Our growers' cooperative can't find enough winter pruners, so its machinery workshop will build and look after its own robots.
We need a solar-assisted, battery-driven robot that drives along the vine rows by itself and prunes the vines on one side with a single arm.

1. Volume: 20 a year, built and repaired in our workshop with ordinary tools. It is a middle-priced working machine; a stop in the season costs us more than a dearer part.
2. Rows are 1.1 to 1.6 m apart. With the arm stowed and the wheels straight: at most 850 mm wide, 1.7 m long and 1.35 m high.
3. Mass ready for work: 160 kg.
4. It turns round on a 5.5 m headland without tearing up the grass.
5. It climbs 30% on soft soil, does 2.5 km/h on the level, and stands on that slope with the power off. Ground clearance is 80 mm, and each wheel follows bumps and dips of 15 mm.
6. It cuts anywhere from 450 to 750 mm above ground and from 550 to 850 mm off its own centreline. The cutting head turns 75° each way.
7. It uses the corded electric shears that our crews have: handle 42 mm across and 140 mm long, remote trigger input, and their own 48 V pack of 180 x 110 x 48 mm. The arm carries 1 kg besides.
8. The arm must not sink when the power is cut.
9. 24 V supply and 12 hours a day on one charge, driving for about a third of that. The panels add at least 60 W in full sun.
10. Batteries come out at the side by hand, at most 25 kg a lift.
11. It works in rain, mud and light frost, from -5 to 35 °C.
12. An emergency stop is within reach at both ends, and another works by radio.

# The design

## What slope, soil and snags load

At 20 a year no mould or casting die pays, so pieces come from tube, sheet and bar. Adding up the groups gives an estimated 183 kg: frame with decks, electronics and traverse 69, wheels with drives 44, batteries 41, suspension 13, arm 16. That is over the target, so I size for 183 kg: 1,795 N, or 449 N a wheel.

- Climb: 1,795 x 0.287 + 172 N rolling drag (a tenth of the load) = 688 N.
- Snag: the lift's rated 400 N at the jaws.

## Choices that fix the layout

| Question | Taken | Weighed against it | Why that loses |
|---|---|---|---|
| Turning | One steered axle | Skid steering | Scrubbing needs up to 0.7 x 1,795 x 0.5 = 628 N m, and the tyres' grip gives at most 0.7 x 1,795 x 0.32 = 402 N m. The wheels would spin and tear the grass |
| Arm | Straight slides and a roll | Jointed arm | The tool and 1 kg at 0.9 m put 22 N m on its shoulder all day, and nothing but a brake would hold it |
| Reaching out | Mast moves across, then the tool moves along the beam | One slide on a fixed mast | The jaws get 290 mm beyond the beam's tip. For 850 mm the tip would stand at 560 mm, outside the stowed width |
| Rough ground | Four sprung corners | Rigid frame | A wheel lifts on a bump and its drive is lost |

Driving gives the movement along the row, so the arm needs no swing.

## Jaws out to the vine, and back inside the wheels

The mast stands in an open bay between two solar decks. It travels 360 mm across, the beam 460 mm up and down, and the tool 340 mm along the beam. The cutting point therefore runs from 275 to 975 mm off the centreline. At every roll angle it covers 450 to 847 mm above ground.

Each slide has a 16 mm trapezoidal screw, a bronze nut and size 15 rail. Traverse and lift have 4 mm lead: the lead angle is atan(4 / 14π) = 5.2°, against about 5.9° of friction at 0.1. They lock, with little margin, and grease can use it up. The lift's motor therefore has a spring-applied brake behind it, which takes 25 mm of the lift's travel; the controller opens it only while the lift moves. The level reach axis takes 8 mm for speed.

| Axis | Needed | Rated / peak |
|---|---|---|
| Wheel | 688 x 0.22 / 4 = 38 N m | 45 / 80 N m |
| Steering, standing | 2 x 0.7 x 449 x 0.091 = 57 N m | 80 / 140 N m |
| Traverse | 17.3 kg on a 30% cross fall: 49 N | 400 / 800 N |
| Lift | 10.3 kg: 101 N | 400 / 800 N |
| Reach | 4.8 kg on a 30% cross fall: 14 N | 250 / 500 N |
| Roll | 1 kg at 64 mm: 0.6 N m, tool nearly balanced | 4 / 6 N m |

The lift's 400 N at 50 mm/s is 20 W. At 46% screw efficiency that takes 43 W of its 70 W motor.

## Where a snag hurts

With 400 N at the jaws, 0.895 m from the mast:

- Mast, 65 x 65 x 2 with a 42 mm slot: 358 N m / 6,020 mm³ = 59 MPa.
- Link tube, 38 x 2, at the post: 174 N m / 1,934 mm³ = 90 MPa. Like the mast, it is of 304, which yields at about 205 MPa.
- Outer wrist bearing (6002): 400 x 278 / 40 = 2.8 kN, just inside its static rating of 2.85 kN. Larger bearings would not fit the 38 mm wrist, so the lift motor's current limit has to protect these. It must be set lower for the way down, where the arm's own 91 N adds to the push. A well-greased screw pushes harder at the same current, so the limit has to be set by measuring the force at the jaws.

## Wheels that drive, steer and follow the ground

Each 440 mm wheel has a 75:1 gearmotor between its wishbones. Its hub runs in two 6005 bearings with the wheel's middle plane between them, so the gearbox shaft carries little but torque. At 36 rpm the robot does 0.83 m/s.

The damper works at 0.71 of the kingpin's travel. A sprung 33 kg a corner asks 324 / 0.71 = 456 N of it, and the spring is set to 450 N. Its 15 mm each way gives the wheel 21 mm.

One worm gearmotor turns a pitman arm and two track rods. At full lock the inner wheel turns about 35° and the outer 25°, which gives a turning circle of 4.8 m at the outer tyre's middle, or about 5 m over its edge.

## A day's energy, and leads that must move

The drive bank holds 25.6 V x 70 Ah = 1,790 Wh. Four hours of driving at 280 W and 12 hours of electronics at 35 W take 1,540 Wh. The arm's bank holds 2,560 Wh, or 213 W over 12 hours. Twenty cells of 112 x 156 mm at 22% give about 77 W. A brake chopper burns what a full or frozen battery refuses downhill.

The arm's leads hang in open loops. A 45 mm fence on the bay floor keeps their slack out of the mast's lane, and a grip clamps them where they leave the bay. Split entries let ready-made leads into the sealed electronics box.

## Pieces made in twenties

| Pieces | Material | Process |
|---|---|---|
| Centre frame, mast, hanger | Stainless 304 | Sawn tube, drilled, the mast also slotted, TIG welded |
| Beam | Stainless 304 | Laser-cut, folded |
| End subframes, wishbones, knuckles, pitman arm | S235, painted | Laser-cut, folded, sawn, milled or turned; welded |
| Sleeves, spacers, wrist housing | Stainless 303 | Turned |
| Wheel hubs; wrist spindle | C45; 42CrMo4 | Turned |
| Carriages, screw heads, saddle, traverse bed | 6061-T6 | Milled |
| Hub housings, wrist collar | 6061-T6 | Turned |
| Panels, far deck, end covers, trays | 5052-H32 | Laser-cut, folded where needed |
| Near deck | ASA, 10 mm | Routed; the positioning antenna sits under it |
| Shear cradle, camera housings | PA12 | Sintered from powder |
| Slot shoe | Acetal | Milled |
| Controller boards | FR4 | Etched, placed |

Folds and laser-cut outlines need no tools of their own. Seats and threads near welds are cut after welding. Motors, wheels, dampers, rails, screws, bearings, batteries, solar laminates and switchgear are bought.

## Built on benches, opened from the side

1. Weld the frame and subframes; fit trays and bay floor.
2. Bolt in the traverse, built on its own bed, then both subframes.
3. Hang steering, suspension and wheel drives; fit electronics, end covers and wheels.
4. Mount mast, beam, hanger and wrist.
5. Lay the leads; close panels and decks.

For a battery change, both side panels come off, the plugs are pulled and two screws come out. The tray slides to its stop and is lifted over the sill.

## Check against the brief

The model below still lacks the nose bumper, the breakaway, the radio stop's sender, the shears' separate limit and the cable guard asked for here; it may not be released until it has them all and its weight is cut or accepted.

| Need | Verdict |
|---|---|
| 20 a year, workshop repair | Volume met: no piece needs its own mould or die; repair with ordinary tools to be tested |
| Middle price | Not costed |
| Size | Met: 760 x 1,500 x 1,190 mm; about 920 mm wide at full lock |
| 160 kg | Missed: about 183 kg, to be weighed. At least 23 kg must go, and whatever the bumper and breakaway add, from the frame and from other groups too; or will the cooperative accept the weight? |
| Headland, grass | To be tested, as is the grass: about 5 m over the tyres, but with the turning centre 1.9 m off the centreline, the corners of a full-width bumper 200 mm deep sweep 2 x √((1.9 + 0.38)² + 1.45²) = 5.4 m |
| 30% climb; 2.5 km/h | Torque and speed met: 38 of 45 N m, 3.0 km/h; grip on soft soil to be tested |
| Holding on the slope | To be tested: each spring-applied brake must hold 1,795 x 0.287 x 0.22 / 4 / 75 = 0.38 N m at its motor |
| Clearance, bumps | Clearance met at ride height with 98 mm, but 77 mm with the dampers fully in: the suspension plates' lower edge must rise 3 mm to keep 80 mm there too. Bumps met on the level: 21 mm each way; on the slope the lower wheels' springs sit deeper, and the travel left is to be worked out |
| Cutting zone, head | Met: 450 to 847 mm high at every roll angle, and from 434 mm within the 75° asked for; out to 975 mm; 90° each way |
| Crews' shears, 1 kg | Met on fit and force; sag to be tested |
| Arm stays up | Met for the lift: vibration and grease can use up the screw's 0.7° of margin, but the lift's brake holds without any friction in the thread. The lift's 101 N puts 101 x 0.004 / 2π / 6 = 0.011 N m on it, and it is rated at 0.1 N m. Roll, reach and traverse have no brake: whether friction holds the roll's 0.6 N m, and the reach's 14 N and the traverse's 49 N on a cross fall, is to be tested; if not, they need one too |
| 24 V; 12 hours; 60 W | 24 V met; the others to be tested |
| Battery lift | Met: about 22 kg a tray |
| Rain, mud, frost | To be tested |
| Stops | Buttons met: one on each side of the nose and of the tail, as the mast's is 0.7 m back from the nose and faces away from it. Radio missed: the receiver is there, but a hand-held sender must be added; the range is then to be tested, as the receiver lies under the aluminium far deck. Bumper missed: the nose needs one that trips the same stop, deep enough for the stopping distance, which has to be worked out. The length limit leaves 200 mm, so downhill the robot must drive slowly enough to stop within that |

Weak spots, all still open:

- The lift's 800 N peak would overload the wrist bearings. So would a post that catches the jaws while the robot drives, with up to 4 x 45 / 0.22 = 818 N at the wheels' rated torque. There is no breakaway. A person can be caught the same way, so the arm needs a joint that gives way along the row and trips the emergency stop; its release force is to be worked out, for the wrist and for the slotted mast, which is weak in twist, and it may cost stiffness.
- Only the controller keeps the shears off the decks and the bay floor. A limit that works without it must be added.
- At full lock and bump a wheel motor clears the pitman arm by an estimated 3 mm, to be tested.
- The open cable loops can catch canes. They need a guard or sleeve, tried out among vines.

design.py (build123d, millimetres) builds the pieces and their assembly, and ends with product, the parts list, where each made piece names the folder of its shop programs. Its other words: bodies: what moves as one, the first standing still; joins: how the copies of a body hold; joints: a tree, each at 0 in the pose drawn; stops: copies that meet at the end of a range; loops: pins that close a linkage; couples: gears, screws, belts and cables; rolls: how it runs on the floor; springs: their two ends; cables: drawn only; order: each copy with the way it comes from, and how far; show: about six seconds of the product at work; along: threaded on before the wire is fixed; bends: pressed aside as the other moves; yearly: how many are made in a year; spec: the ratings, loads, sizes and flows of such a product; drives: what moves each axis; tools: tool points with their payload. Part 1 of 5:

FILE: design.py
"""Solar vineyard pruning robot: a four-wheel carrier with a traversing mast, a lifting beam and electric shears."""

import math

from build123d import *


X, Y, Z = Vector(1, 0, 0), Vector(0, 1, 0), Vector(0, 0, 1)
BOTH = (-1, 1)
PITCH = {3: 0.5, 4: 0.7, 5: 0.8, 6: 1, 8: 1.25, 10: 1.5, 12: 1.75}
CLEAR = {3: 3.4, 4: 4.5, 5: 5.5, 6: 6.6, 8: 9, 10: 10.5, 12: 13.5}
SINK = 2.24  # ISO 10642 head, in thread diameters
LEAD_IN, TIGHT, SNUG, JOURNAL = 0.5, 0.02, 0.01, 0.01  # a tight seat is N7, a journal k5; a snug seat is K7, and with the journal leaves a C3 bearing some play
RIVET_NUT = {4: (6, 7, 9), 5: (7, 8, 10), 6: (9, 10, 11)}  # body, small countersunk head, length as set
RIVET_GRIP = 4  # without thread, below the head

# Wheels
AXLE_Y, AXLE_Z, WHEEL_X = 500, 220, 320
TYRE_WIDTH, TREAD_DEPTH, TREAD_BLOCKS = 120, 7, 52
RIM_SEAT_R, RIM_LIP_R, RIM_WELL_R, RIM_WIDTH = 114.5, 128, 100, 96

# Centre frame, of welded stainless tube
TUBE, WALL, TUBE_R = 30, 2, 3
FRAME_X, FRAME_Y, FRAME_LOW, FRAME_TOP = 335, 233, 110, 530
POST_X, POST_Y = FRAME_X - TUBE / 2, FRAME_Y - TUBE / 2
INNER_X, INNER_Y = FRAME_X - TUBE, FRAME_Y - TUBE
SILL_Z, TOP_Z = FRAME_LOW + TUBE / 2, FRAME_TOP - TUBE / 2
SIDE_Z, MID_Z = 380, 420
PANEL_SCREW_Z = (170, 320, 470)
TRAY_Y, TRAY_KEY, RUNNER = 100, 12, 20  # a tray's screws lie off its middle, so it can be fixed one way round only
PAD, FOOT, FOOT_BOLT, FOOT_BOLT_X = (110, 24, 6), (110, 40, 6), 6, 41
TAP_ROOM = 10  # behind a pad, for the tap and the bolts' tips
DECK_RAIL, DECK_RAIL_X, DECK_RAIL_Y, DECK_RAIL_SCREW = (40, 20, 280), 300, 350, 100

# End subframes; y of the bracket, its prop and its mounts is measured from the axle toward the middle of the robot
NOSE_Y = 725
SPINE, SPINE_ROOT = (50, 30), FRAME_Y + PAD[2] + FOOT[2]
NOSE_SCREW_Z = (160, 360, 470)
BEARER_LENGTH, BEARER_Y, BEARER_SCREW_X = 130, 660, 45
PLATE_T, PLATE_GAP = 3, 98
PLATE_OUT = PLATE_GAP / 2 + PLATE_T
PLATE_WAIST, PLATE_SIDE, TOWER_X, TOWER_TOP = 30, 117, 140, 526
PLATE_WINDOW, PLATE_WINDOW_Z = (176, 120), 410
WEB_WIDTH, WEB_HOLE, PROP_WIDTH, PROP_T, PROP_Y, VENT = 156, 60, 40, 6, 233, 4
BRACKET_Z, BRACKET_WIDTH, BRACKET_LENGTH, BRACKET_LIP = 320, 160, 186, 14
MOUNT_X, MOUNT_Y, MOUNT = 55, (118, 205), 25  # rubber mounts of the electronics box
STAY_Z, STAY_WIDTH, WING_SCREW = 365, 25, 78

# Wishbones, dampers and steering
PIVOT_X, KINGPIN_X, BALL_Z = 95, 240, 70
ARM_BAR, ARM_BAR_LENGTH, ARM_BLOCK, ARM_BLOCK_WIDTH, ARM_BLOCK_T = 25, 93, 26, 50, 20
ARM_EYE_R, JOINT_D, JOINT_SHOULDER = 18, 26, 23  # for an ISO 12240-1 spherical bearing, series K, 12 x 26
JOINT_CLIP, JOINT_LAND = (27.2, 1.3), 1.7  # DIN 472 groove, and the land before it
LEG_D, LEG_WALL, LEG_ANGLE, LEG_TIP_Y = 18, 2.5, 15, 14
BUSH_BORE, BUSH_D, BUSH_LENGTH, BUSH_FLANGE = 14, 18, 18, 2
SLEEVE_D, SLEEVE_BORE, SPACER_D, SPACER_BORE = BUSH_BORE - 0.1, 10.2, 17, 14.2
EYE_D, EYE_WIDTH, EYE_BALL_D, EYE_BALL_WIDTH, EYE_LENGTH, EYE_NUT = 32, 12, 22.2, 16, 54, 32  # ISO 12240-4 rod end M12
ARM_EYE_T = EYE_WIDTH + 2 * (JOINT_CLIP[1] + JOINT_LAND)
ARM_BLOCK_X = KINGPIN_X - EYE_NUT - ARM_BLOCK / 2
LEG_SPAN = ARM_BLOCK_X - ARM_BLOCK / 2 - PIVOT_X - ARM_BAR / 2
LUG_T, LUG_GAP, LUG_Z = 4, 25, 30
DAMPER_LENGTH, DAMPER_LEAN, DAMPER_TRAVEL, DAMPER_EYE = 205, 28, 15, 24
SPRING_FROM, SPRING_TO, SPRING_WIRE, SPRING_D, SPRING_COILS = 55, 178, 5.5, 44, 8
DAMPER_LOW = Vector(ARM_BLOCK_X, 0, AXLE_Z + BALL_Z + LUG_Z)
DAMPER_WAY = Vector(-math.sin(math.radians(DAMPER_LEAN)), 0, math.cos(math.radians(DAMPER_LEAN)))
DAMPER_TOP = DAMPER_LOW + DAMPER_WAY * DAMPER_LENGTH
KNUCKLE_T, KNUCKLE_R, KNUCKLE_WIDTH, WEB_X = 6, 8, 76, 272
BOSS_D, BOSS_SPIGOT, BOSS_HEIGHT = 22, 18, 11
EAR_Z = BALL_Z - EYE_BALL_WIDTH / 2 - BOSS_HEIGHT
ROD_Y, ROD_OUT_X, ROD_IN_X, ROD_HEX = 92, 222, 19, 17
PITMAN, PITMAN_HUB_D, PITMAN_HUB_LENGTH, PITMAN_SPIGOT, PITMAN_WASHER = 90, 38, 37, 32, 5
PITMAN_BOSS = 6  # low, so that the wheels' motors pass under the arm at full lock and bump
PITMAN_Z = AXLE_Z + BALL_Z - EYE_BALL_WIDTH / 2 - PITMAN_BOSS
LOCK, LOCK_STOP, HORN_R, HORN_ANGLE = 30, 31, 60, 17  # the arm's horns meet the bracket's prop at the stop
COLUMN_Y, COLUMN_D, COLUMN_KEY = ROD_Y + PITMAN, 20, 6  # DIN 6885 key
STEER_BOX, STEER_BOX_HEIGHT, STEER_BOLT = 96, 80, 40

# Wheel drive; z runs outward from the knuckle's outer face
GEARBOX_D, GEARBOX_LENGTH, BRAKE_D, BRAKE_LENGTH, WHEEL_MOTOR_D, WHEEL_MOTOR_LENGTH = 72, 104, 52, 48, 56, 80
GEARBOX_BOLT_R, GEARBOX_SHAFT, GEARBOX_KEY = 30, 14, 5  # DIN 6885 key
GEARBOX_KEYWAY, COLUMN_KEYWAY = GEARBOX_SHAFT / 2 + 2.3, COLUMN_D / 2 + 2.8
WHEEL_BEARING, WHEEL_SEAL, HUB_FLOAT = (25, 47, 12), (30, 47, 7), 0.1  # 6005-2RS C3, its lip seal, and the pair's end play
WHEEL_SOCKET = (20, 12)  # M17
HOUSING_D, HOUSING_LENGTH, HOUSING_WEB, HOUSING_WEB_D = 74, 62, (23, 42), 41
HUB_START, HUB_FLANGE, HUB_FLANGE_D, HUB_PILOT_D, HUB_END = 3.5, (64, 74), 118, 40, 80
HUB_CAP, WHEEL_WASHER = (22, 7), (10.7, 16.6, 2.5)
WHEEL_BOLT_R, HUB_NUT, HUB_THREAD = 50, (38, 7), 8.5  # four M10 on a 100 circle; DIN 981 KM5
WHEEL_FACE = WEB_X + KNUCKLE_T + HUB_FLANGE[1] - WHEEL_X

# Covers and decks
SHEET, SHEET_R = 2, 2
NOSE_WIDTH, WING, WING_ANGLE, NOSE_TOP = 110, 100, 52, 553
BULKHEAD_Z = (144, 494)
NEAR_WINDOW, FAR_WINDOW = (140, 352, 400), (272, 372, 466)  # width, bottom, top
FLOOR_T, FLOOR_Y, FLOOR_Z = 3, 200, SIDE_Z + TUBE / 2
DECK_X, DECK_END, DECK_CORNER_R, DECK_CORNER_Y = 343, 750, 220, 480
DECK_PAD, DECK_T, DECK_EDGE = (20, 5), 10, 190
DECK_HOLE, DECK_WASHER, DECK_RECESS = 7, (5.3, 15, 1.2), (17, 4.5)  # play for the welded frame and for the sun's heat; ISO 7093 washer
DECK_Z = FRAME_TOP + DECK_RAIL[1] + DECK_PAD[1]
APRON_R, APRON_LOW, APRON_NOTCH, APRON_SCREW_X = 3, 400, (110, 544), 294
GRIP, GRIP_SCREW_X, GRIP_CABLES = (108, 40, 12), 36, (4, 4, 4, 4, 6, 6, 6, 4.5, 6)
CELL, CELL_GAP, CELL_CORNER, CELLS = (112, 156), 3.5, 9, (5, 2)
LAMINATE, CELL_T = (582, 324, 1.5), 0.5
LAMINATE_Y = {-1: -356, 1: 380}
TAPE, TAPE_STRIPS, TAPE_PITCH = (19, 320, 1.1), 6, 112  # foam tape under each laminate lets it and its deck expand apart
CAMERA, CAMERA_Z, CAMERA_MODULE, LENS_D = (26, 32, 20), 531, 16, 11
CAMERA_SCREWS, CAMERA_LEAD, LEAD_HOLE = [(-7, -11), (7, -11)], 4, 7
LAMP, LAMP_Z, LAMP_SCREW_X, LAMP_LEAD = (96, 40, 20), 420, 36, (36, -11)
STOP_Z, RESET_Z, STOP_ALONG, SWITCH_D = 470, 415, 55, 22  # IEC 60947-5-1 panel holes; the charging socket lies opposite the reset button
STATION, STATION_Z, STATION_SCREW, STATION_FLOOR = (60, 60, 40), 1050, (18, 22), 4  # the stop button behind the mast
FENCE, FENCE_Y, FENCE_SCREW = (660, 45, 32, 14), -70, (200, -48)  # length, height, foot, top

# Batteries and electronics
TRAY_T, TRAY_WIDTH, TRAY_LIP, STRAP, STRAP_SLOT, STRAP_Z = 2, 192, 30, (25, 1.2), (28, 3), 18
TRAY_END, TRAY_RELIEF, HAND_SLOT, HAND_Z = 75, 8, (110, 30), 43
TRAY_STUDS, TRAY_STUD = [(-2, s * (RUNNER / 2 + 4)) for s in BOTH], (6, 8)  # they straddle the runner, and meet the sill before a drawn tray tips
BATTERY_CASE = 205
DRIVE_BATTERY, TOOL_BATTERY = (260, 170), (330, 175)  # the footprints of BCI groups 24 and 31
DRIVE_BATTERY_X, TOOL_BATTERY_X = -167, 132
BATTERY_SOCKET, BATTERY_SOCKET_AT, POLE = (21, 46, 64), (45, 158), 10  # SB120, on the end face, behind the side panel
BREAKERS = [(-280, 100), (200, 100)]
PACK, PACK_AT, PACK_SCREW = (180, 110, 48), (-140, 90), 72
# Each sealed unit on the bay's floor: size, place, and its screws off its middle
FLOOR_UNITS = {"Shear contactor": ((50, 40, 36), (-85, 5), 18), "Shear charger": ((100, 44, 30), (-215, 172), 40), "Brake chopper": ((150, 56, 40), (170, 165), 65)}
FLOOR_LEAD = (-282, -165)
BOX, BOX_LID, BOX_WALL, BOX_POST = (450, 192, 112), 18, 3, 14
BOX_Y, BOX_Z = 346.5, BRACKET_Z + MOUNT
BOX_PLATE, BOX_PLATE_Z, BOX_PLATE_SCREWS = (408, 170), 11, [(x, y) for x in (-197, 114) for y in (-74, 32)]
ENTRY_LOW, ENTRY_HIGH, ENTRY_HEIGHT, ENTRY_DEPTH, ENTRY_CUT, ENTRY_SUNK, ENTRY_BOSS = 41, 96, 28, 12, 18, 6.5, (9, 6)
ENTRY_LANES = {"Low": (6, 17, 12.5), "Arm": (9, 11, 7), "Rear": (8, 17, 12.5)}  # count, pitch, bore
ENTRIES = [("Low", -67, -1, ENTRY_LOW), ("Low", 67, -1, ENTRY_LOW), ("Arm", 0, -1, ENTRY_HIGH), ("Rear", 0, 1, ENTRY_HIGH)]  # kind, x, wall, z
BOARD, BOARD_SCREW, BOARD_Y, BOARD_X, STANDOFF = (72, 106, 1.6), (31.5, 48.5), -8, (-152, -77, -2, 73), 8
SOCKETS = {"front": (0, -44.5), "rear": (0, 44.5), "supply": (-29, 0), "extra": (29, -8), "bus": (31, 8), "control": (-19.5, 47)}
SENSOR_SOCKET = (31, 32)  # beside the rear socket; the front one's lies opposite
RECEIVER, RECEIVER_AT, RECEIVER_SCREW = (44, 36, 1.6), (44, 66), (18, 14)
COMPUTER, COMPUTER_AT, CHARGER, CHARGER_AT, UNIT_SCREW = (104, 40, 70), (-142, 66), (96, 26, 62), (-34, 66), 35
FAN, FAN_AT, FAN_SCREW = 40, (90, 66), 16
DIN_X, DIN_LENGTH, DIN_SCREW, BOX_SEAL = 171, 180, 60, (6.7, 11, 1)  # EN 60715 rail, 35 x 7.5
# Each module: width, height, and its place along the rail
DIN_MODULES = {"Safety relay": (22.5, 68, -79), "Drive contactor": (36, 62, -49.5), "Tool contactor": (18, 62, -22), "Drive fuse": (27, 58, 1), "Tool fuse": (17.5, 58, 23.5),
               "Fuse block": (22, 58, 44), "Converter": (35, 56, 73)}

# Screw drives; z runs along the screw from the head's face, x toward the rail
RAIL, RAIL_PITCH, RAIL_SINK = (15, 10), 40, 4.5  # size 15 miniature rail
BLOCK, BLOCK_TOP, BLOCK_SCREW, BLOCK_SPACING = (32, 58.8, 12), 16, 12.5, 62  # its long block
SCREW_D, SCREW_BEARING, SCREW_END_D, SCREW_THREAD = 16, (10, 26, 8), 8, 7  # 6000
SCREW_CLIP, SCREW_FRONT, SCREW_WEB = (27.2, 1.3), 4, 2.5  # DIN 472
SCREW_BACK = SCREW_FRONT + 2 * SCREW_BEARING[2]
NUT_D, NUT_BODY, NUT_FLANGE, NUT_SCREW = 22, 12, (32, 42, 8), 15
HEAD_BASE, HEAD_TOP, HEAD_WIDTH, HEAD_LENGTH, HEAD_CHAMBER = 22, 16, 52, 55, 28
HEAD_SCREWS, LIFT_HEAD_SCREWS = ([(s * y, z) for s in BOTH for z in (-10, -35)] for y in (20, 10))
LIFT_HEAD_FOOT = 32
MOTOR_PLATE_T, MOTOR_PLATE_SCREWS = 6, [(x, y) for x in (-18, 11) for y in (-21.5, 21.5)]
MOTOR_D, MOTOR_LENGTH, MOTOR_PILOT, MOTOR_BOLT_R, MOTOR_SHAFT = 42, 110, 22, 16, 18
FLAT_MOTOR_LENGTH = 93  # with the lift's brake
COUPLING, COUPLING_Z, COUPLING_SCREW_Z = (22, 26), -54, (-49, -33)
BUFFER, BUFFER_AT = (8, 3), [(-11, -15), (-11, 15)]
CARRIAGE_LENGTH, CARRIAGE_WIDTH, CARRIAGE_BACK, CARRIAGE_FRONT, CARRIAGE_BOLTS = 120, 44, 20.5, 22, (-25, 0, 25)
RAIL_SEAT = CARRIAGE_FRONT + BLOCK_TOP
NUT_BLOCK, NUT_BLOCK_SHOULDER, NUT_NECK, NUT_BLOCK_SCREWS = (30, 44), 15, 16, (8, 22)
TAIL_LENGTH, TAIL_SCREW, PLUG_LENGTH = 16, 20, 20
TAIL_SEAT, TAIL_FLOAT = SCREW_BEARING[1] + 0.02, 1  # G7, greased: the tail bearing's outer ring slides in it, with this much room behind
SENSOR = (10, 28, 6)

# Traverse, mast and beam
MAST, MAST_X, MAST_LOW, MAST_TOP, MAST_CAP = 65, 280, 402, 1187, 3
# The controller keeps the shears out of the body: they go below the decks, or roll at less than 100 above them, only when run out beyond the side panel
TRAVERSE, LIFT, REACH = (-360, 0), (-195, 265), (-220, 120)
LEAD = {"Traverse": 4, "Lift": 4, "Reach": 8}
SCREW_OFF = RAIL_SEAT + WALL - MAST / 2
TRAVERSE_Y, TRAVERSE_Z, RAIL_Z = -209, (MID_Z + TOP_Z) / 2, (TOP_Z - MID_Z) / 2
BED_X, BED_WEB, BED_FOOT, BED_RELIEF, BED_SLOT = (-226, 304), 6, 20, 0.5, (-120, 280, 20)
BED_Y, BED_HALF = TRAVERSE_Y + HEAD_BASE + BED_WEB, RAIL_Z + RAIL[0] / 2
BED_DEPTH, BED_BOLT_X = BED_Y + INNER_Y, (BED_X[0] + BED_FOOT / 2, BED_X[1] - BED_FOOT / 2)
HOOD_Y, HOOD_SCREW_X, HOOD_SPACER = (-208, -153), (-161, 39, 239), (10, 15)
SADDLE_X, SADDLE_HEIGHT, SADDLE_T, SADDLE_BLOCKS, SADDLE_NUT = (-122, 50), 131, 10, (-92, -30), -35
MAST_FOOT, MAST_BOLTS = (100, 110, 6), [(x, z) for x in (-42, 42) for z in (-24, 24)]
SADDLE_Y = BED_Y + BLOCK_TOP
MAST_Y = SADDLE_Y + SADDLE_T + MAST_FOOT[2] + MAST / 2
TRAVERSE_HEAD = MAST_X + SADDLE_NUT + TRAVERSE[0] - BUFFER[1]
TRAVERSE_TAIL = MAST_X + SADDLE_NUT + NUT_BLOCK[0] + NUT_FLANGE[2] + BUFFER[1]
TRAVERSE_SENSOR = (268, 18)
BEAM_Z, BEAM_TIP, BEAM_ROOT, CARRIAGE_X = 790, -325, 208, -114
CARRIAGE_RISE = 25  # of the lift's carriage over the beam
CARRIAGE_LOW = BEAM_Z + CARRIAGE_RISE - CARRIAGE_LENGTH / 2
LIFT_HEAD = CARRIAGE_LOW + LIFT[0] - BUFFER[1]
LIFT_TAIL = CARRIAGE_LOW + CARRIAGE_LENGTH + NUT_FLANGE[2] + LIFT[1] + BUFFER[1]
REACH_HEAD = CARRIAGE_X + CARRIAGE_LENGTH / 2 - REACH[0] + BUFFER[1]
REACH_TAIL = BEAM_TIP + PLUG_LENGTH
# Each rail: start, length, first hole, and the holes that take a screw
TRAVERSE_RAIL = (-206, 490, 25, range(12))
LIFT_RAIL = (558, 590, 8, range(15))
REACH_RAIL = (-302, 468, 14, (0, 2, 4, 7, 9, 11))
SLOT_WIDTH, TONGUE, TONGUE_R, FLANGE_T = 42, (68, 36, 10), 6, 10
TONGUE_BOLTS = [(z, s * BLOCK_SCREW) for z in (-6, 25) for s in BOTH]  # above the beam's middle, and across
SHOE_PLAY = 0.3
SHOE_WALL = (SLOT_WIDTH - TONGUE[1]) / 2 - SHOE_PLAY
SHOE, SEAL_T = (TONGUE[0] + 2 * SHOE_WALL, TONGUE[1] + 2 * SHOE_WALL, TONGUE[2] - 0.2), 1.5
LIFT_SENSOR_Z, MAST_LEAD_Z, GROMMET_D = 1120, 458, 16
MAST_TIES, MAST_TIE_BORE = (15, (960, 800, 640)), 5
REACH_SENSOR, BEAM_BOLT_X, BEAM_TOP_SCREWS = (140, 12), 197, [(178, 0), (198, 0)]
BEAM_CLIP, BEAM_LEAD = (110, -18), (112, -19)
BEAM_HEAD_T, BEAM_EAR, BEAM_EAR_BOLT, BELT_POCKET, BELT_FLOOR = 24, 46, (39, 17), 42, 5
BELT_CENTRES, BELT_ANGLE, BELT_WIDTH, PULLEY_D = 60, 22, 6, 22.2  # 3GT, 24 teeth, belt 192 long
BELT_TAKE_UP, MOTOR_WASHER = 0.7, (3.2, 7, 0.5)  # the reach motor slides this far each way under its screws
REACH_MOTOR = (BELT_CENTRES * math.sin(math.radians(BELT_ANGLE)), BELT_CENTRES * math.cos(math.radians(BELT_ANGLE)))
SPIGOT = BEAM_ROOT - REACH_HEAD
PULLEY_Z, PULLEY_HUB = -(SPIGOT + BELT_FLOOR + 1.5), 6

# Wrist and shears
HANGER, HANGER_X, BAR_TIP, LINK_Z, HANGER_LOW = (40, 30), -46, -196, 645, 622
BAR_TOP = BEAM_Z - SCREW_OFF - CARRIAGE_BACK
BAR_Z = BAR_TOP - HANGER[1] / 2
POST_CLIP_Z = 700
LOOP_OFF, LOOP_DROP = 34, (25, 45)  # the reach's cable loops hang this far from their clips; their legs below the post's grommet and its clip
LINK_TIE_X, LINK_TIE_ANGLE, LINK_TIE_BORE = -125, 45, 13
LINK_D, LINK_LENGTH = 38, 150
HANGER_WASHER = (6.4, 18, 1.6)  # ISO 7093
WRIST_SPIGOT, WRIST_LENGTH, WRIST_FLOOR, WRIST_SCREW_Z, WRIST_SET_Z = 22, 81, 24, 11, (12, 18)
WRIST_X = HANGER_X - HANGER[1] / 2 - LINK_LENGTH + WRIST_SPIGOT
WRIST_BEARING, WRIST_SEAL, WRIST_SHOULDER, WRIST_CLIP = (15, 32, 9), (15, 32, 5), 31, (33.7, 1.3)  # 6002-2RS C3, DIN 472
WRIST_CLIP_Z = WRIST_FLOOR + 2 * WRIST_BEARING[2] + WRIST_SHOULDER
WRIST_MOTOR, WRIST_PILOT, WRIST_BOLT_R, WRIST_SHAFT = (32, 118), 16, 12.5, (6, 20)
SPINDLE_Z, COLLAR_D, COLLAR_Z, COLLAR_SPIGOT, CROSS_BOLT_Z = (7, 107), 34, (82, 85, 109), 23, 97
SPINDLE_BORE = WRIST_SHAFT[1] + 3
SHEAR_BUTT, SHEAR_DIP = (-304, 692), 30
HANDLE_D, HANDLE_LENGTH, SHEAR_PIVOT, BLADE_OPENING = 42, 140, 186, 40
CRADLE, CRADLE_WIDTH, CRADLE_DOWN, GUSSET_WIDTH = (2, 134), 64, 27, 38
CRADLE_SCREWS = [(s, y) for s in (20, 116) for y in (-26.5, 26.5)]
LINER, CAP_LIP = 2, 12
CRADLE_UP = HANDLE_D / 2 + 0.8 * LINER  # the cap squeezes its liner by a fifth
TRIGGER, TRIGGER_AT = (30, 12, 3), 105
# The arm's camera rides on the far side of the cradle, toed in toward the jaws
CAMERA_FOLD, CAMERA_TOE, CAMERA_OUT, CAMERA_UP = 108, 30, 32, 12
CAMERA_FOOT, CAMERA_FOOT_SCREWS = (66, -7, 11), [(74, 2), (96, 2)]  # start, bottom, top


def on(point, out, x=None):
    """A place at point, with its z along out."""
    return Location(Plane(point, x_dir=x, z_dir=out))


def ring(radius, count=4, start=45):
    return [(radius * math.cos(a), radius * math.sin(a)) for a in (math.radians(start + 360 * k / count) for k in range(count))]


def outline(corners, plane=Plane.XY):
    """A face through (u, v) or (u, v, corner radius)."""
    face = Face(Wire.make_polygon([c[:2] for c in corners]))
    for corner in corners:
        if len(corner) > 2 and corner[2]:
            face = face.fillet_2d(corner[2], [face.vertices().sort_by_distance((*corner[:2], 0))[0]])
    return plane * (face if face.normal_at().Z > 0 else -face)


def panel(u0, u1, v0, v1, radius=0, plane=Plane.XY):
    return outline([(u0, v0, radius), (u1, v0, radius), (u1, v1, radius), (u0, v1, radius)], plane)


def mirrored(half):
    """The corners of an outline that is symmetric about v, from those of its right half."""
    return half + [(-c[0], *c[1:]) for c in reversed(half)]


def section(*corners):
    """The half section of a round piece, from (diameter, z)."""
    return outline([(c[0] / 2, *c[1:]) for c in corners], Plane.XZ)


def sleeve(bore, outside, z0, z1, edge=0):
    if not edge:
        return section((bore, z0), (outside, z0), (outside, z1), (bore, z1))
    return section((bore, z0), (outside - 2 * edge, z0), (outside, z0 + edge), (outside, z1 - edge), (outside - 2 * edge, z1), (bore, z1))


def folded(line, thickness, radius, plane=Plane.XY):
    """The section of a folded sheet that lies to the left of line."""
    points = [Vector(*p) for p in line]
    ways = [(b - a).normalized() for a, b in zip(points, points[1:])]
    near, far = [], []
    for k, point in enumerate(points):
        before, after = ways[max(k - 1, 0)], ways[min(k, len(ways) - 1)]
        turn = before.cross(after).Z
        other = point + Z.cross(before + after) * (thickness / (1 + before.dot(after)))
        radii = (0, 0) if abs(turn) < 1e-9 else (radius + thickness, radius) if turn > 0 else (radius, radius + thickness)
        near.append((point.X, point.Y, radii[0]))
        far.append((other.X, other.Y, radii[1]))
    return outline(near + far[::-1], plane)


def box_tube(width, height, plane=Plane.XY):
    inside = panel(WALL - width / 2, width / 2 - WALL, WALL - height / 2, height / 2 - WALL, TUBE_R - WALL, plane)
    return Face(panel(-width / 2, width / 2, -height / 2, height / 2, TUBE_R, plane).outer_wire(), [inside.outer_wire()])


def sink(spots, out, *steps):
    """Cuts a round hole at each spot of a face that looks toward out; steps are its (diameter, depth)."""
    cutter = Solid.revolve(section((0, 0), *[(d, -depth) for d, depth in steps], *([(0, -steps[-1][1])] if steps[-1][0] else [])), 360, Axis.Z)
    add([cutter.moved(on(spot, out)) for spot in spots], mode=Mode.SUBTRACT)


def drill(spots, out, d, depth):
    sink(spots, out, (d, 0), (d, depth))


def counterbore(spots, out, d, depth, head, sunk):
    sink(spots, out, (head, 0), (head, sunk), (d, sunk), (d, depth))


def countersink(spots, out, size, depth):
    sink(spots, out, (SINK * size, 0), (CLEAR[size], (SINK * size - CLEAR[size]) / 2), (CLEAR[size], depth))


def rivet_nut_holes(spots, out, size=5):
    body, head, _ = RIVET_NUT[size]
    sink(spots, out, (head, 0), (body, (head - body) / 2), (body, 2 * WALL))


def tap_blind(spots, out, size, depth):
    core, deep = size - PITCH[size], depth + 2 * PITCH[size]
    sink(spots, out, (size, 0), (size, depth), (core, depth), (core, deep), (0, deep + 0.3 * core))


def rail_screws(rail):
    start, _, first, used = rail
    return [start + first + k * RAIL_PITCH for k in used]


def block_screws(u, v):
    return [(u + a * BLOCK_SCREW, v + b * BLOCK_SCREW) for a in BOTH for b in BOTH]


def wing_point(side, along, inward=0):
    """A point of a nose cover's wing, seen from above, with the nose at y = 0 looking toward -y."""
    a = math.radians(WING_ANGLE)
    return Vector(side * (NOSE_WIDTH / 2 + along * math.cos(a) - inward * math.sin(a)), -SHEET + along * math.sin(a) + inward * math.cos(a))


def wing_normal(side):
    return wing_point(side, 0) - wing_point(side, 0, 1)


SHEAR_WAY = Vector(-math.cos(math.radians(SHEAR_DIP)), 0, -math.sin(math.radians(SHEAR_DIP)))
SHEAR = on((SHEAR_BUTT[0], MAST_Y, SHEAR_BUTT[1]), Y.cross(SHEAR_WAY), SHEAR_WAY)
WRIST = on((WRIST_X, MAST_Y, LINK_Z), -X, Z)


# Centre frame


def make_frame_post():
    with BuildPart() as part:
        extrude(box_tube(TUBE, TUBE), FRAME_TOP - FRAME_LOW)
        for out in (X, -Y):
            rivet_nut_holes([out * (TUBE / 2) + Z * (z - FRAME_LOW) for z in PANEL_SCREW_Z], out)
    return part.part


def make_cross_tube(rivet_nuts=(), size=5, pad=True):
    with BuildPart() as part:
        extrude(box_tube(TUBE, TUBE, Plane.YZ), INNER_X, both=True)
        drill([(0, 0, -TUBE / 2)], -Z, VENT, 2 * WALL)
        if pad:
            drill([(s * FOOT_BOLT_X, -TUBE / 2, 0) for s in BOTH], -Y, TAP_ROOM, 2 * WALL)
        if rivet_nuts:
            rivet_nut_holes([(x, TUBE / 2, 0) for x in rivet_nuts], Y, size)
    return part.part


def make_rail_tube():
    return make_cross_tube(BED_BOLT_X, 6)


APRON_SCREWS = [(s * APRON_SCREW_X, z) for s in BOTH for z in (MID_Z, TOP_Z)]
TOP_NUTS = [s * APRON_SCREW_X for s in BOTH]
APRON_NUTS = TOP_NUTS + [s * GRIP_SCREW_X for s in BOTH]


def make_top_tube():
    return make_cross_tube(TOP_NUTS)


def make_apron_tube():
    return make_cross_tube(APRON_NUTS, pad=False)


def make_side_tube():
    with BuildPart() as part:
        extrude(box_tube(TUBE, TUBE, Plane.YZ), INNER_Y, both=True)
        drill([(0, 0, -TUBE / 2)], -Z, VENT, 2 * WALL)
        rivet_nut_holes([(s * TRAY_Y + TRAY_KEY, 0, TUBE / 2) for s in BOTH], Z)
    return part.part


def make_tray_runner():
    with BuildPart() as part:
        extrude(box_tube(RUNNER, RUNNER, Plane.YZ), INNER_X, both=True)
        drill([(0, 0, -RUNNER / 2)], -Z, VENT, 2 * WALL)
    return part.part


def make_deck_rail(length=DECK_RAIL[2], screw=DECK_RAIL_SCREW):
    with BuildPart() as part:
        extrude(box_tube(*DECK_RAIL[:2], Plane.YZ), length / 2, both=True)
        rivet_nut_holes([(s * screw, 0, DECK_RAIL[1] / 2) for s in BOTH], Z)
    return part.part


def make_frame_pad(size=PAD, hole=FOOT_BOLT):
    with BuildPart() as part:
        with BuildSketch():
            RectangleRounded(size[0], size[1], 4)
        extrude(amount=size[2])
        drill([(s * FOOT_BOLT_X, 0, size[2]) for s in BOTH], Z, hole, size[2])
    return part.part


# End subframes


def make_spine():
    with BuildPart() as part:
        extrude(box_tube(*SPINE, Plane.YZ), NOSE_Y - SPINE_ROOT)
    return part.part


def make_spine_foot():
    return make_frame_pad(FOOT, CLEAR[FOOT_BOLT])


def make_nose_post():
    low = FRAME_LOW + SPINE[1]
    with BuildPart() as part:
        extrude(box_tube(*SPINE), FRAME_TOP - SPINE[1] - low)
        rivet_nut_holes([(0, -SPINE[1] / 2, z - low) for z in NOSE_SCREW_Z], -Y)
    return part.part


def make_deck_bearer():
    return make_deck_rail(BEARER_LENGTH, BEARER_SCREW_X)


def make_suspension_plate():
    notch, low, high = SPINE[0] / 2 + 0.2, AXLE_Z - BALL_Z, AXLE_Z + BALL_Z
    half = [(45, FRAME_LOW - 12, 10), (PLATE_SIDE, low - 18, 15), (PLATE_SIDE, low + 16, 16), (PLATE_WAIST, low + 16, 12), (PLATE_WAIST, high - 16, 4),
            (PLATE_SIDE, high - 16, 16), (PLATE_SIDE, 450, 20), (TOWER_X, 472, 20), (TOWER_X, TOWER_TOP, 15), (notch, TOWER_TOP, 2), (notch, FRAME_TOP - SPINE[1], 1)]
    with BuildPart() as part:
        extrude(outline(mirrored(half)), PLATE_T)
        with BuildSketch():
            with Locations((0, SILL_Z)):
                RectangleRounded(SPINE[0] + 0.4, SPINE[1] + 0.4, TUBE_R)
            with Locations((0, PLATE_WINDOW_Z)):
                RectangleRounded(*PLATE_WINDOW, 12)
            with Locations(*[(s * x, z) for s in BOTH for x, z in ((PIVOT_X, low), (PIVOT_X, high), (DAMPER_TOP.X, DAMPER_TOP.Z))]):
                Circle(CLEAR[10] / 2)
        extrude(amount=PLATE_T, mode=Mode.SUBTRACT)
    return part.part


def make_pivot_web():
    """Boxes the two suspension plates at the height of the wishbones, and takes the wheels' thrust into the tubes."""
    with BuildPart() as part:
        with BuildSketch():
            Rectangle(WEB_WIDTH, PLATE_GAP)
            Circle(WEB_HOLE / 2, mode=Mode.SUBTRACT)
        extrude(amount=PLATE_T)
    return part.part


def make_nose_tie():
    length = NOSE_Y - AXLE_Y - SPINE[1] - PLATE_OUT
    with BuildPart() as part:
        extrude(box_tube(*SPINE, Plane.YZ), length)
        drill([(length / 2, 0, -SPINE[1] / 2)], -Z, VENT, 2 * WALL)
    return part.part


def make_bracket_prop():
    """At the steered end it is the lock stop too."""
    with BuildPart() as part:
        extrude(panel(-PROP_WIDTH / 2, PROP_WIDTH / 2, FRAME_LOW + SPINE[1], BRACKET_Z - PLATE_T), PROP_T)
    return part.part


def make_end_bracket():
    """Carries the steering gearmotor at one end of the robot and the electronics box at the other."""
    side = BRACKET_WIDTH / 2
    line = [(-side, BRACKET_LIP), (-side, -PLATE_T), (side, -PLATE_T), (side, BRACKET_LIP)]
    with BuildPart() as part:
        extrude(folded(line, PLATE_T, PLATE_T, Plane.XZ.offset(-PLATE_OUT)), -BRACKET_LENGTH)
        drill([(0, COLUMN_Y, 0)], Z, 40, PLATE_T)
        drill([(s * ROD_IN_X, ROD_Y, 0) for s in BOTH], Z, 24, PLATE_T)  # for the track rods' screws
        drill([(a * STEER_BOLT, COLUMN_Y + b * STEER_BOLT, 0) for a in BOTH for b in BOTH], Z, CLEAR[8], PLATE_T)
        drill([(s * MOUNT_X, y, 0) for s in BOTH for y in MOUNT_Y], Z, CLEAR[6], PLATE_T)
    return part.part


def make_wing_stay():
    along = (SPINE[1] + SHEET - SHEET * math.cos(math.radians(WING_ANGLE))) / math.sin(math.radians(WING_ANGLE))
    line = [wing_point(s, a, SHEET) for s, a in ((-1, WING_SCREW + 14), (-1, along), (1, along), (1, WING_SCREW + 14))]
    with BuildPart() as part:
        extrude(folded([(p.X, p.Y) for p in line], PLATE_T, PLATE_T), STAY_WIDTH / 2, both=True)
        for side in BOTH:
            rivet_nut_holes([wing_point(side, WING_SCREW, SHEET)], wing_normal(side))
    return part.part


def make_toe_plate():
    with BuildPart() as part:
        extrude(outline(mirrored([(PLATE_WAIST, PLATE_OUT), (ROD_IN_X + 19, ROD_Y - 12, 20), (ROD_IN_X + 19, ROD_Y + 19, 18)])), KNUCKLE_T)
        drill([(s * ROD_IN_X, ROD_Y, KNUCKLE_T) for s in BOTH], Z, BOSS_SPIGOT + 0.2, KNUCKLE_T)
    return part.part


# Wishbones, knuckles and steering


def make_wishbone_bar():
    with BuildPart() as part:
        Box(ARM_BAR, ARM_BAR, ARM_BAR_LENGTH)
        drill([(0, 0, ARM_BAR_LENGTH / 2)], Z, BUSH_D, ARM_BAR_LENGTH)
    return part.part


def make_wishbone_leg():
    half, slant = LEG_SPAN / 2 / math.cos(math.radians(LEG_ANGLE)), LEG_D * math.tan(math.radians(LEG_ANGLE))
    with BuildPart() as part:
        with BuildSketch(Plane.YZ):
            Circle(LEG_D / 2)
            Circle(LEG_D / 2 - LEG_WALL, mode=Mode.SUBTRACT)
        extrude(amount=half + LEG_D, both=True)
        extrude(outline([(-half - slant, -LEG_D), (half - slant, -LEG_D), (half + slant, LEG_D), (-half + slant, LEG_D)]), LEG_D, both=True, mode=Mode.INTERSECT)
    return part.part


def make_wishbone_block():
    """About the ball joint, whose ring is pressed in against the shoulder; on the upper wishbone the shoulder carries the corner's weight, and the circlip a hanging wheel."""
    root, half, nose = ARM_BLOCK_X - ARM_BLOCK / 2 - KINGPIN_X, ARM_BLOCK_WIDTH / 2, ARM_EYE_R
    seat, depth = JOINT_D - TIGHT, (ARM_EYE_T + EYE_WIDTH) / 2
    with BuildPart() as part:
        extrude(outline([(root, -half, 1), (nose, -nose, nose - 1), (nose, nose, nose - 1), (root, half, 1)]), ARM_BLOCK_T / 2, both=True)
        for s in BOTH:
            extrude(panel(-EYE_NUT, 2 * nose, -half, half, plane=Plane.XY.offset(s * ARM_EYE_T / 2)), s * ARM_BLOCK_T, mode=Mode.SUBTRACT)
        sink([(0, 0, -ARM_EYE_T / 2)], -Z, (seat + 1, 0), (seat, LEAD_IN), (seat, depth), (JOINT_SHOULDER, depth), (JOINT_SHOULDER, ARM_EYE_T))
        revolve(sleeve(JOINT_SHOULDER, JOINT_CLIP[0], -EYE_WIDTH / 2 - JOINT_CLIP[1], -EYE_WIDTH / 2), mode=Mode.SUBTRACT)
    return part.part


def make_damper_lug():
    half = ARM_BLOCK / 2 - 1
    with BuildPart() as part:
        with BuildSketch():
            with BuildLine():
                Polyline((-half, LUG_Z), (-half, ARM_BLOCK_T / 2), (half, ARM_BLOCK_T / 2), (half, LUG_Z))
                ThreePointArc((half, LUG_Z), (0, LUG_Z + half), (-half, LUG_Z))
            make_face()
            with Locations((0, LUG_Z)):
                Circle(CLEAR[10] / 2, mode=Mode.SUBTRACT)
        extrude(amount=LUG_T)
    return part.part


def make_pivot_sleeve(length=PLATE_GAP):
    with BuildPart() as part:
        revolve(sleeve(SLEEVE_BORE, SLEEVE_D, 0, length, LEAD_IN))
    return part.part


def make_eye_sleeve():
    return make_pivot_sleeve(LUG_GAP)


def make_damper_spacer():
    """One lies on each side of the damper's top eye, on the sleeve that spans the two plates."""
    with BuildPart() as part:
        revolve(sleeve(SPACER_BORE, SPACER_D, 0, (PLATE_GAP - LUG_GAP) / 2, LEAD_IN))
    return part.part


def make_ball_boss(height=BOSS_HEIGHT):
    with BuildPart() as part:
        revolve(section((12, -KNUCKLE_T), (BOSS_SPIGOT - 2 * LEAD_IN, -KNUCKLE_T), (BOSS_SPIGOT, LEAD_IN - KNUCKLE_T), (BOSS_SPIGOT, 0), (BOSS_D, 0),
                        (BOSS_D, height - 4), (BOSS_D - 5, height), (12, height)))
    return part.part


def make_pitman_boss():
    return make_ball_boss(PITMAN_BOSS)


def make_knuckle(hand):
    """About the axle, with x as on the robot's right side; the steering arm lies toward hand * y."""
    back, bend, half, eye = ROD_OUT_X - 30, WEB_X - KNUCKLE_R - 2, KNUCKLE_WIDTH / 2, 18
    outer = WEB_X + KNUCKLE_T
    lower = [(outer, -half), (outer, half), (bend, half), (KINGPIN_X - eye, eye, 15), (KINGPIN_X - eye, -eye, 15), (bend, -half)]
    upper = [(outer, -half), (outer, half), (bend, half), (KINGPIN_X + 12, half + 6, 10), (ROD_OUT_X + eye - 2, ROD_Y + eye, 16), (ROD_OUT_X - eye - 2, ROD_Y + eye, 16),
             (KINGPIN_X - eye, eye, 30), (KINGPIN_X - eye, -eye, 15), (bend, -half)]
    with BuildPart() as part:
        extrude(outline(lower), -EAR_Z)
        extrude(outline([(c[0], hand * c[1], *c[2:]) for c in upper]), EAR_Z)
        extrude(folded([(back, -EAR_Z), (outer, -EAR_Z), (outer, EAR_Z), (back, EAR_Z)], KNUCKLE_T, KNUCKLE_R, Plane.XZ), 2 * ROD_Y, both=True, mode=Mode.INTERSECT)
        drill([(outer, 0, 0)], X, WHEEL_BEARING[1] + 0.3, KNUCKLE_T)
        drill([(outer, *p) for p in ring(GEARBOX_BOLT_R)], X, CLEAR[5], KNUCKLE_T)
        drill([(KINGPIN_X, 0, EAR_Z), (ROD_OUT_X, hand * ROD_Y, EAR_Z)], Z, BOSS_SPIGOT + 0.2, KNUCKLE_T)
        drill([(KINGPIN_X, 0, -EAR_Z)], -Z, BOSS_SPIGOT + 0.2, KNUCKLE_T)
    return part.part


def make_right_knuckle():
    return make_knuckle(1)


def make_left_knuckle():
    return make_knuckle(-1)


def make_hub_housing():
    seat, (inner, outer), end = WHEEL_BEARING[1] - SNUG, HOUSING_WEB, HOUSING_LENGTH
    with BuildPart() as part:
        revolve(section((seat + 2, 0), (HOUSING_D - 2, 0), (HOUSING_D, 1), (HOUSING_D, end - 1), (HOUSING_D - 2, end), (seat + 1, end), (seat, end - LEAD_IN),
                        (seat, outer), (HOUSING_WEB_D, outer), (HOUSING_WEB_D, inner), (seat, inner), (seat, 1)))
        counterbore([(*p, end) for p in ring(GEARBOX_BOLT_R)], Z, CLEAR[5], end, 9, 6)
    return part.part


def make_hub():
    seat, (back, face), shoulder = WHEEL_BEARING[0] + JOURNAL, HUB_FLANGE, HOUSING_WEB[1] + WHEEL_BEARING[2]
    with BuildPart() as part:
        revolve(section((GEARBOX_SHAFT + 1, HUB_START), (seat - 2, HUB_START), (seat, HUB_START + 1), (seat, shoulder), (WHEEL_SEAL[0] - 2, shoulder), (WHEEL_SEAL[0], shoulder + 1),
                        (WHEEL_SEAL[0], back), (HUB_FLANGE_D - 2, back), (HUB_FLANGE_D, back + 1), (HUB_FLANGE_D, face - 1), (HUB_FLANGE_D - 2, face), (HUB_PILOT_D, face),
                        (HUB_PILOT_D, HUB_END - 1), (HUB_PILOT_D - 2, HUB_END), (HUB_CAP[0] + 1, HUB_END), (HUB_CAP[0], HUB_END - LEAD_IN),
                        (HUB_CAP[0], HUB_END - HUB_CAP[1]), (GEARBOX_SHAFT, HUB_END - HUB_CAP[1]), (GEARBOX_SHAFT, HUB_START + LEAD_IN)))
        extrude(panel(0, GEARBOX_KEYWAY, -GEARBOX_KEY / 2, GEARBOX_KEY / 2), HUB_END, mode=Mode.SUBTRACT)
        drill([(*p, face) for p in ring(WHEEL_BOLT_R, start=0)], Z, 10, face - back)
        drill([(*p, face) for p in ring(GEARBOX_BOLT_R)], Z, 11, face - back)  # for the driver on the housing's screws
    return part.part


def make_hub_spacer():
    with BuildPart() as part:
        revolve(sleeve(WHEEL_BEARING[0] + 0.2, 31, 0, HOUSING_WEB[1] - HOUSING_WEB[0] + HUB_FLOAT, LEAD_IN))
    return part.part


def make_track_rod():
    half = (ROD_OUT_X - ROD_IN_X) / 2 - EYE_NUT
    with BuildPart() as part:
        with BuildSketch():
            RegularPolygon(ROD_HEX / 2, 6, major_radius=False)
        extrude(amount=half, both=True)
        for s in BOTH:
            tap_blind([(0, 0, s * half)], Z * s, 12, 26)
    return part.part


def make_pitman_arm():
    """Its two horns are the lock stops."""
    face = math.degrees(math.atan2(PROP_WIDTH / 2, PROP_Y - PROP_T - COLUMN_Y)) + LOCK_STOP
    polar = lambda r, angle, corner: (r * math.sin(math.radians(angle)), r * math.cos(math.radians(angle)), corner)
    half = [(ROD_IN_X + 17, -PITMAN - 16, 16), (28, -30, 20), polar(HORN_R, face + HORN_ANGLE, 5), polar(HORN_R, face, 2), polar(30, face, 4), (14, 27, 10)]
    with BuildPart() as part:
        extrude(outline(mirrored(half)), KNUCKLE_T)
        drill([(0, 0, KNUCKLE_T)], Z, PITMAN_SPIGOT + 0.2, KNUCKLE_T)
        drill([(s * ROD_IN_X, -PITMAN, KNUCKLE_T) for s in BOTH], Z, BOSS_SPIGOT + 0.2, KNUCKLE_T)
    return part.part


def make_pitman_hub():
    top = PITMAN_HUB_LENGTH
    with BuildPart() as part:
        revolve(section((COLUMN_D, -KNUCKLE_T), (PITMAN_SPIGOT - 1, -KNUCKLE_T), (PITMAN_SPIGOT, LEAD_IN - KNUCKLE_T), (PITMAN_SPIGOT, 0), (PITMAN_HUB_D, 0),
                        (PITMAN_HUB_D, top - 1), (PITMAN_HUB_D - 2, top), (COLUMN_D + 1, top), (COLUMN_D, top - LEAD_IN)))
        extrude(panel(0, COLUMN_KEYWAY, -COLUMN_KEY / 2, COLUMN_KEY / 2), top, both=True, mode=Mode.SUBTRACT)
    return part.part


# Covers and decks


def make_bulkhead(window):
    width, low, high = window
    with BuildPart() as part:
        extrude(panel(SHEET - FRAME_X, FRAME_X - SHEET, *BULKHEAD_Z, 4), SHEET)
        extrude(panel(-width / 2, width / 2, low, high, 10), SHEET, mode=Mode.SUBTRACT)
        drill([(s * POST_X, z, SHEET) for s in BOTH for z in PANEL_SCREW_Z], Z, CLEAR[5], SHEET)
    return part.part


def make_near_bulkhead():
    return make_bulkhead(NEAR_WINDOW)


def make_far_bulkhead():
    return make_bulkhead(FAR_WINDOW)


def make_side_panel(notch=()):
    end = FRAME_Y + SHEET
    with BuildPart() as part:
        extrude(outline(mirrored([(end, FRAME_LOW, 4), (end, NOSE_TOP, 4), *notch])), SHEET)
        drill([(s * POST_Y, z, SHEET) for s in BOTH for z in PANEL_SCREW_Z], Z, CLEAR[5], SHEET)
    return part.part


def make_closed_side_panel():
    return make_side_panel()


def make_open_side_panel():
    """Cut down to the bay's floor, where the arm reaches out."""
    return make_side_panel([(INNER_Y, NOSE_TOP, 4), (INNER_Y, FLOOR_Z, 10)])


FLOOR_SCREWS = [(a * POST_X, b * TRAY_Y + TRAY_KEY) for a in BOTH for b in BOTH]
FLOOR_UNIT_SCREWS = [(x + s * screw, y) for _, (x, y), screw in FLOOR_UNITS.values() for s in BOTH]
PACK_SCREWS = [(PACK_AT[0], PACK_AT[1] + s * PACK_SCREW) for s in BOTH]
FENCE_SCREWS = [(s * FENCE_SCREW[0], FENCE_SCREW[1]) for s in BOTH]


def make_bay_floor():
    side = FRAME_X - 1
    with BuildPart() as part:
        extrude(panel(-side, side, -FLOOR_Y, FLOOR_Y, 4), FLOOR_T)
        drill([(*FLOOR_LEAD, FLOOR_T)], Z, GROMMET_D, FLOOR_T)
        drill([(*p, FLOOR_T) for p in FLOOR_SCREWS], Z, CLEAR[5], FLOOR_T)
        drill([(*p, FLOOR_T) for p in FLOOR_UNIT_SCREWS], Z, CLEAR[4], FLOOR_T)
        drill([(*p, FLOOR_T) for p in BREAKERS], Z, SWITCH_D + 0.5, FLOOR_T)
        rivet_nut_holes([(*p, FLOOR_T) for p in PACK_SCREWS + FENCE_SCREWS], Z)
    return part.part


def make_cable_fence():
    """Keeps the slack of the arm's cables out of the lane of mast and post."""
    length, height, foot, top = FENCE
    line = [(FENCE_Y + top, height), (FENCE_Y, height), (FENCE_Y, 0), (FENCE_Y + foot, 0)]
    with BuildPart() as part:
        extrude(folded(line, SHEET, SHEET_R, Plane.YZ), length / 2, both=True)
        drill([(*p, SHEET) for p in FENCE_SCREWS], Z, CLEAR[5], SHEET)
    return part.part


def camera_holes(centre, out, right, up, depth):
    drill([centre + right * u + up * v for u, v in CAMERA_SCREWS], out, CLEAR[3], depth)
    drill([centre + up * CAMERA_LEAD], out, LEAD_HOLE, depth)

def make_nose_cover(tail=False):
    line = [wing_point(-1, WING), wing_point(-1, 0), wing_point(1, 0), wing_point(1, WING)]
    with BuildPart() as part:
        extrude(folded([(p.X, p.Y) for p in line], SHEET, SHEET_R, Plane.XY.offset(FRAME_LOW)), NOSE_TOP - FRAME_LOW)
        drill([(0, -SHEET, z) for z in NOSE_SCREW_Z], -Y, CLEAR[5], SHEET)
        camera_holes(Vector(0, -SHEET, CAMERA_Z), -Y, X, Z, SHEET)
        for side in BOTH:
            drill([wing_point(side, WING_SCREW) + Z * STAY_Z], wing_normal(side), CLEAR[5], SHEET)
            drill([wing_point(side, STOP_ALONG) + Z * z for z in ((STOP_Z, RESET_Z) if tail else (STOP_Z,))], wing_normal(side), SWITCH_D + 0.5, SHEET)
            if tail:
                drill([(side * LAMP_SCREW_X, -SHEET, LAMP_Z + 8)], -Y, CLEAR[4], SHEET)
        if tail:
            drill([(LAMP_LEAD[0], -SHEET, LAMP_Z + LAMP_LEAD[1])], -Y, LEAD_HOLE, SHEET)
    return part.part


def make_tail_cover():
    return make_nose_cover(tail=True)


def deck_outline(inner):
    """A deck from above, with its round end toward +y; inner: the corners of its other end, from right to left."""
    x, short = DECK_X - DECK_CORNER_R, DECK_END - DECK_CORNER_Y - DECK_CORNER_R
    between = (x * x + short * short) / (2 * short)
    blend = Vector(x, DECK_CORNER_Y) + Vector(x, between - short).normalized() * DECK_CORNER_R
    with BuildSketch() as sketch:
        with BuildLine():
            Polyline((DECK_X, DECK_CORNER_Y), *inner, (-DECK_X, DECK_CORNER_Y))
            RadiusArc((-DECK_X, DECK_CORNER_Y), (-blend.X, blend.Y), DECK_CORNER_R)
            ThreePointArc((-blend.X, blend.Y), (0, DECK_END), blend)
            RadiusArc(blend, (DECK_X, DECK_CORNER_Y), DECK_CORNER_R)
        make_face()
        fillet([v for v in sketch.vertices() if abs(v.X) > DECK_X - 1 and v.Y < DECK_CORNER_Y - 1], 6)
    return sketch.sketch


DECK_SCREWS = [(s * DECK_RAIL_X, DECK_RAIL_Y + t * DECK_RAIL_SCREW) for s in BOTH for t in BOTH] + [(s * BEARER_SCREW_X, BEARER_Y) for s in BOTH]
DECK_LEAD = (-150, 490)  # under the laminate's junction


def make_near_deck():
    with BuildPart() as part:
        extrude(deck_outline([(DECK_X, DECK_EDGE), (-DECK_X, DECK_EDGE)]), DECK_T, dir=Z)
        counterbore([(*p, DECK_T) for p in DECK_SCREWS], Z, DECK_HOLE, DECK_T, *DECK_RECESS)
        drill([(*DECK_LEAD, DECK_T)], Z, 14, DECK_T)
    return part.part


def make_far_deck():
    """One sheet: the deck, and the apron that closes the bay behind the mast. Its notch is open below, so it lifts off over the arm's cables."""
    face, side, (width, high) = INNER_Y - SHEET, FRAME_X - SHEET, APRON_NOTCH
    start = INNER_Y + 10
    with BuildPart() as part:
        extrude(deck_outline([(DECK_X, start), (side, start), (side, face), (-side, face), (-side, start), (-DECK_X, start)]), DECK_Z, both=True)
        extrude(folded([(INNER_Y, APRON_LOW - DECK_Z), (INNER_Y, 0), (DECK_END, 0)], SHEET, APRON_R, Plane.YZ), DECK_X, both=True, mode=Mode.INTERSECT)
        extrude(panel(-width / 2, width / 2, -DECK_Z, high - DECK_Z, 4, Plane.XZ), -FRAME_Y, mode=Mode.SUBTRACT)
        drill([(*p, SHEET) for p in DECK_SCREWS], Z, DECK_HOLE, SHEET)
        drill([(*DECK_LEAD, SHEET)], Z, 14, SHEET)
        drill([(x, face, z - DECK_Z) for x, z in APRON_SCREWS], -Y, CLEAR[5], SHEET)
    return part.part


def make_camera_housing():
    width, height, depth = CAMERA
    room = CAMERA_MODULE / 2 + 0.3
    with BuildPart() as part:
        with BuildSketch():
            RectangleRounded(width, height, 3)
        extrude(amount=depth)
        chamfer(part.edges().group_by(Axis.Z)[-1], 0.8)
        extrude(panel(-room, room, 1 - room, 1 + room, 1), depth - 3, mode=Mode.SUBTRACT)
        drill([(0, 1, depth)], Z, LENS_D + 0.6, depth)
        drill(CAMERA_SCREWS, -Z, 2.3, 11)
    return part.part


# Batteries and electronics


def make_battery_tray():
    """Smooth below, with the straps in its lips and a hand slot in each end."""
    half, end = TRAY_WIDTH / 2, FRAME_X - 1
    with BuildPart() as part:
        extrude(folded([(-half, TRAY_LIP), (-half, 0), (half, 0), (half, TRAY_LIP)], TRAY_T, SHEET_R, Plane.YZ), end - TRAY_RELIEF, both=True)
        extrude(folded([(-end, TRAY_END), (-end, 0), (end, 0), (end, TRAY_END)], TRAY_T, SHEET_R, Plane.XZ), half - TRAY_RELIEF, both=True)
        fillet(part.edges().filter_by(Axis.X).group_by(Axis.Z)[-1], 8)
        with BuildSketch(Plane.YZ):
            with Locations((0, HAND_Z)):
                SlotOverall(*HAND_SLOT)
        extrude(amount=end, both=True, mode=Mode.SUBTRACT)
        with BuildSketch(Plane.XZ):
            with Locations((DRIVE_BATTERY_X, STRAP_Z), (TOOL_BATTERY_X, STRAP_Z)):
                RectangleRounded(*STRAP_SLOT, 1)
        extrude(amount=half, both=True, mode=Mode.SUBTRACT)
        drill([(s * POST_X, TRAY_KEY, TRAY_T) for s in BOTH], Z, CLEAR[5], TRAY_T)
        drill([(*p, TRAY_T) for p in TRAY_STUDS], Z, TRAY_STUD[0], TRAY_T)
    return part.part


def make_pack_strap():
    side, end, top = PACK[1] / 2 + 0.3, PACK_SCREW + 9, PACK[2]
    with BuildPart() as part:
        extrude(folded([(-end, 0), (-side, 0), (-side, top), (side, top), (side, 0), (end, 0)], SHEET, SHEET_R, Plane.YZ), 15, both=True)
        drill([(0, s * PACK_SCREW, SHEET) for s in BOTH], Z, CLEAR[5], SHEET)
    return part.part


STANDOFFS = [(x + a * BOARD_SCREW[0], BOARD_Y + b * BOARD_SCREW[1]) for x in BOARD_X for a in BOTH for b in BOTH]
STANDOFFS += [(RECEIVER_AT[0] + s * RECEIVER_SCREW[0], RECEIVER_AT[1] + s * RECEIVER_SCREW[1]) for s in BOTH]
UNIT_SCREWS = [(x + s * UNIT_SCREW, y) for x, y in (COMPUTER_AT, CHARGER_AT) for s in BOTH]
FAN_SCREWS = [(FAN_AT[0] + s * FAN_SCREW, FAN_AT[1] + s * FAN_SCREW) for s in BOTH]
DIN_SCREWS = [(DIN_X, s * DIN_SCREW) for s in BOTH]


def make_box_plate():
    with BuildPart() as part:
        with BuildSketch():
            RectangleRounded(*BOX_PLATE, 6)
        extrude(amount=SHEET)
        for spots, d in ((BOX_PLATE_SCREWS + UNIT_SCREWS + DIN_SCREWS, CLEAR[4]), (STANDOFFS + FAN_SCREWS, 4.2), ([FAN_AT], FAN - 8)):
            drill([(*p, SHEET) for p in spots], Z, d, SHEET)
    return part.part


def make_controller_board():
    with BuildPart() as part:
        with BuildSketch():
            Rectangle(*BOARD[:2])
            with GridLocations(2 * BOARD_SCREW[0], 2 * BOARD_SCREW[1], 2, 2):
                Circle(1.6, mode=Mode.SUBTRACT)
        extrude(amount=BOARD[2])
    return part.part


# Screw drives


def bearing_pair(chamber_end):
    """A seat for two bearings between a circlip and a web, and the chamber behind it."""
    seat, (groove, width), web = SCREW_BEARING[1] - TIGHT, SCREW_CLIP, SCREW_BACK + SCREW_WEB
    sink([(0, 0, 0)], Z, (seat + 1, 0), (seat, LEAD_IN), (seat, SCREW_FRONT - width), (groove, SCREW_FRONT - width), (groove, SCREW_FRONT), (seat, SCREW_FRONT), (seat, SCREW_BACK),
         (seat - 4, SCREW_BACK), (seat - 4, web), (HEAD_CHAMBER, web), (HEAD_CHAMBER, chamber_end))


def head_outline():
    return panel(-HEAD_BASE, HEAD_TOP, -HEAD_WIDTH / 2, HEAD_WIDTH / 2, 2)


def tail_seat(length):
    _, seat, width = SCREW_BEARING
    sink([(0, 0, 0)], -Z, (TAIL_SEAT + 1, 0), (TAIL_SEAT, LEAD_IN), (TAIL_SEAT, width + TAIL_FLOAT), (seat - 4, width + TAIL_FLOAT), (seat - 4, length - 4))


def nut_seat(length):
    sink([(0, 0, length)], Z, (NUT_D + 1.2, 0), (NUT_D + 0.2, LEAD_IN), (NUT_D + 0.2, NUT_BODY + 0.5), (SCREW_D + 2, NUT_BODY + 0.5), (SCREW_D + 2, length))
    tap_blind([(0, s * NUT_SCREW, length) for s in BOTH], Z, 4, 9.5)


def head_features(top):
    bearing_pair(HEAD_LENGTH)
    tap_blind([(*p, -HEAD_LENGTH) for p in MOTOR_PLATE_SCREWS], -Z, 3, 7.5)
    drill([(top, 0, z) for z in COUPLING_SCREW_Z], X, 6.5, top)  # for the key on the coupling's screws


def make_drive_head():
    with BuildPart() as part:
        extrude(head_outline(), -HEAD_LENGTH)
        head_features(HEAD_TOP)
        tap_blind([(-HEAD_BASE, *p) for p in HEAD_SCREWS], -X, 5, 11.5)
    return part.part
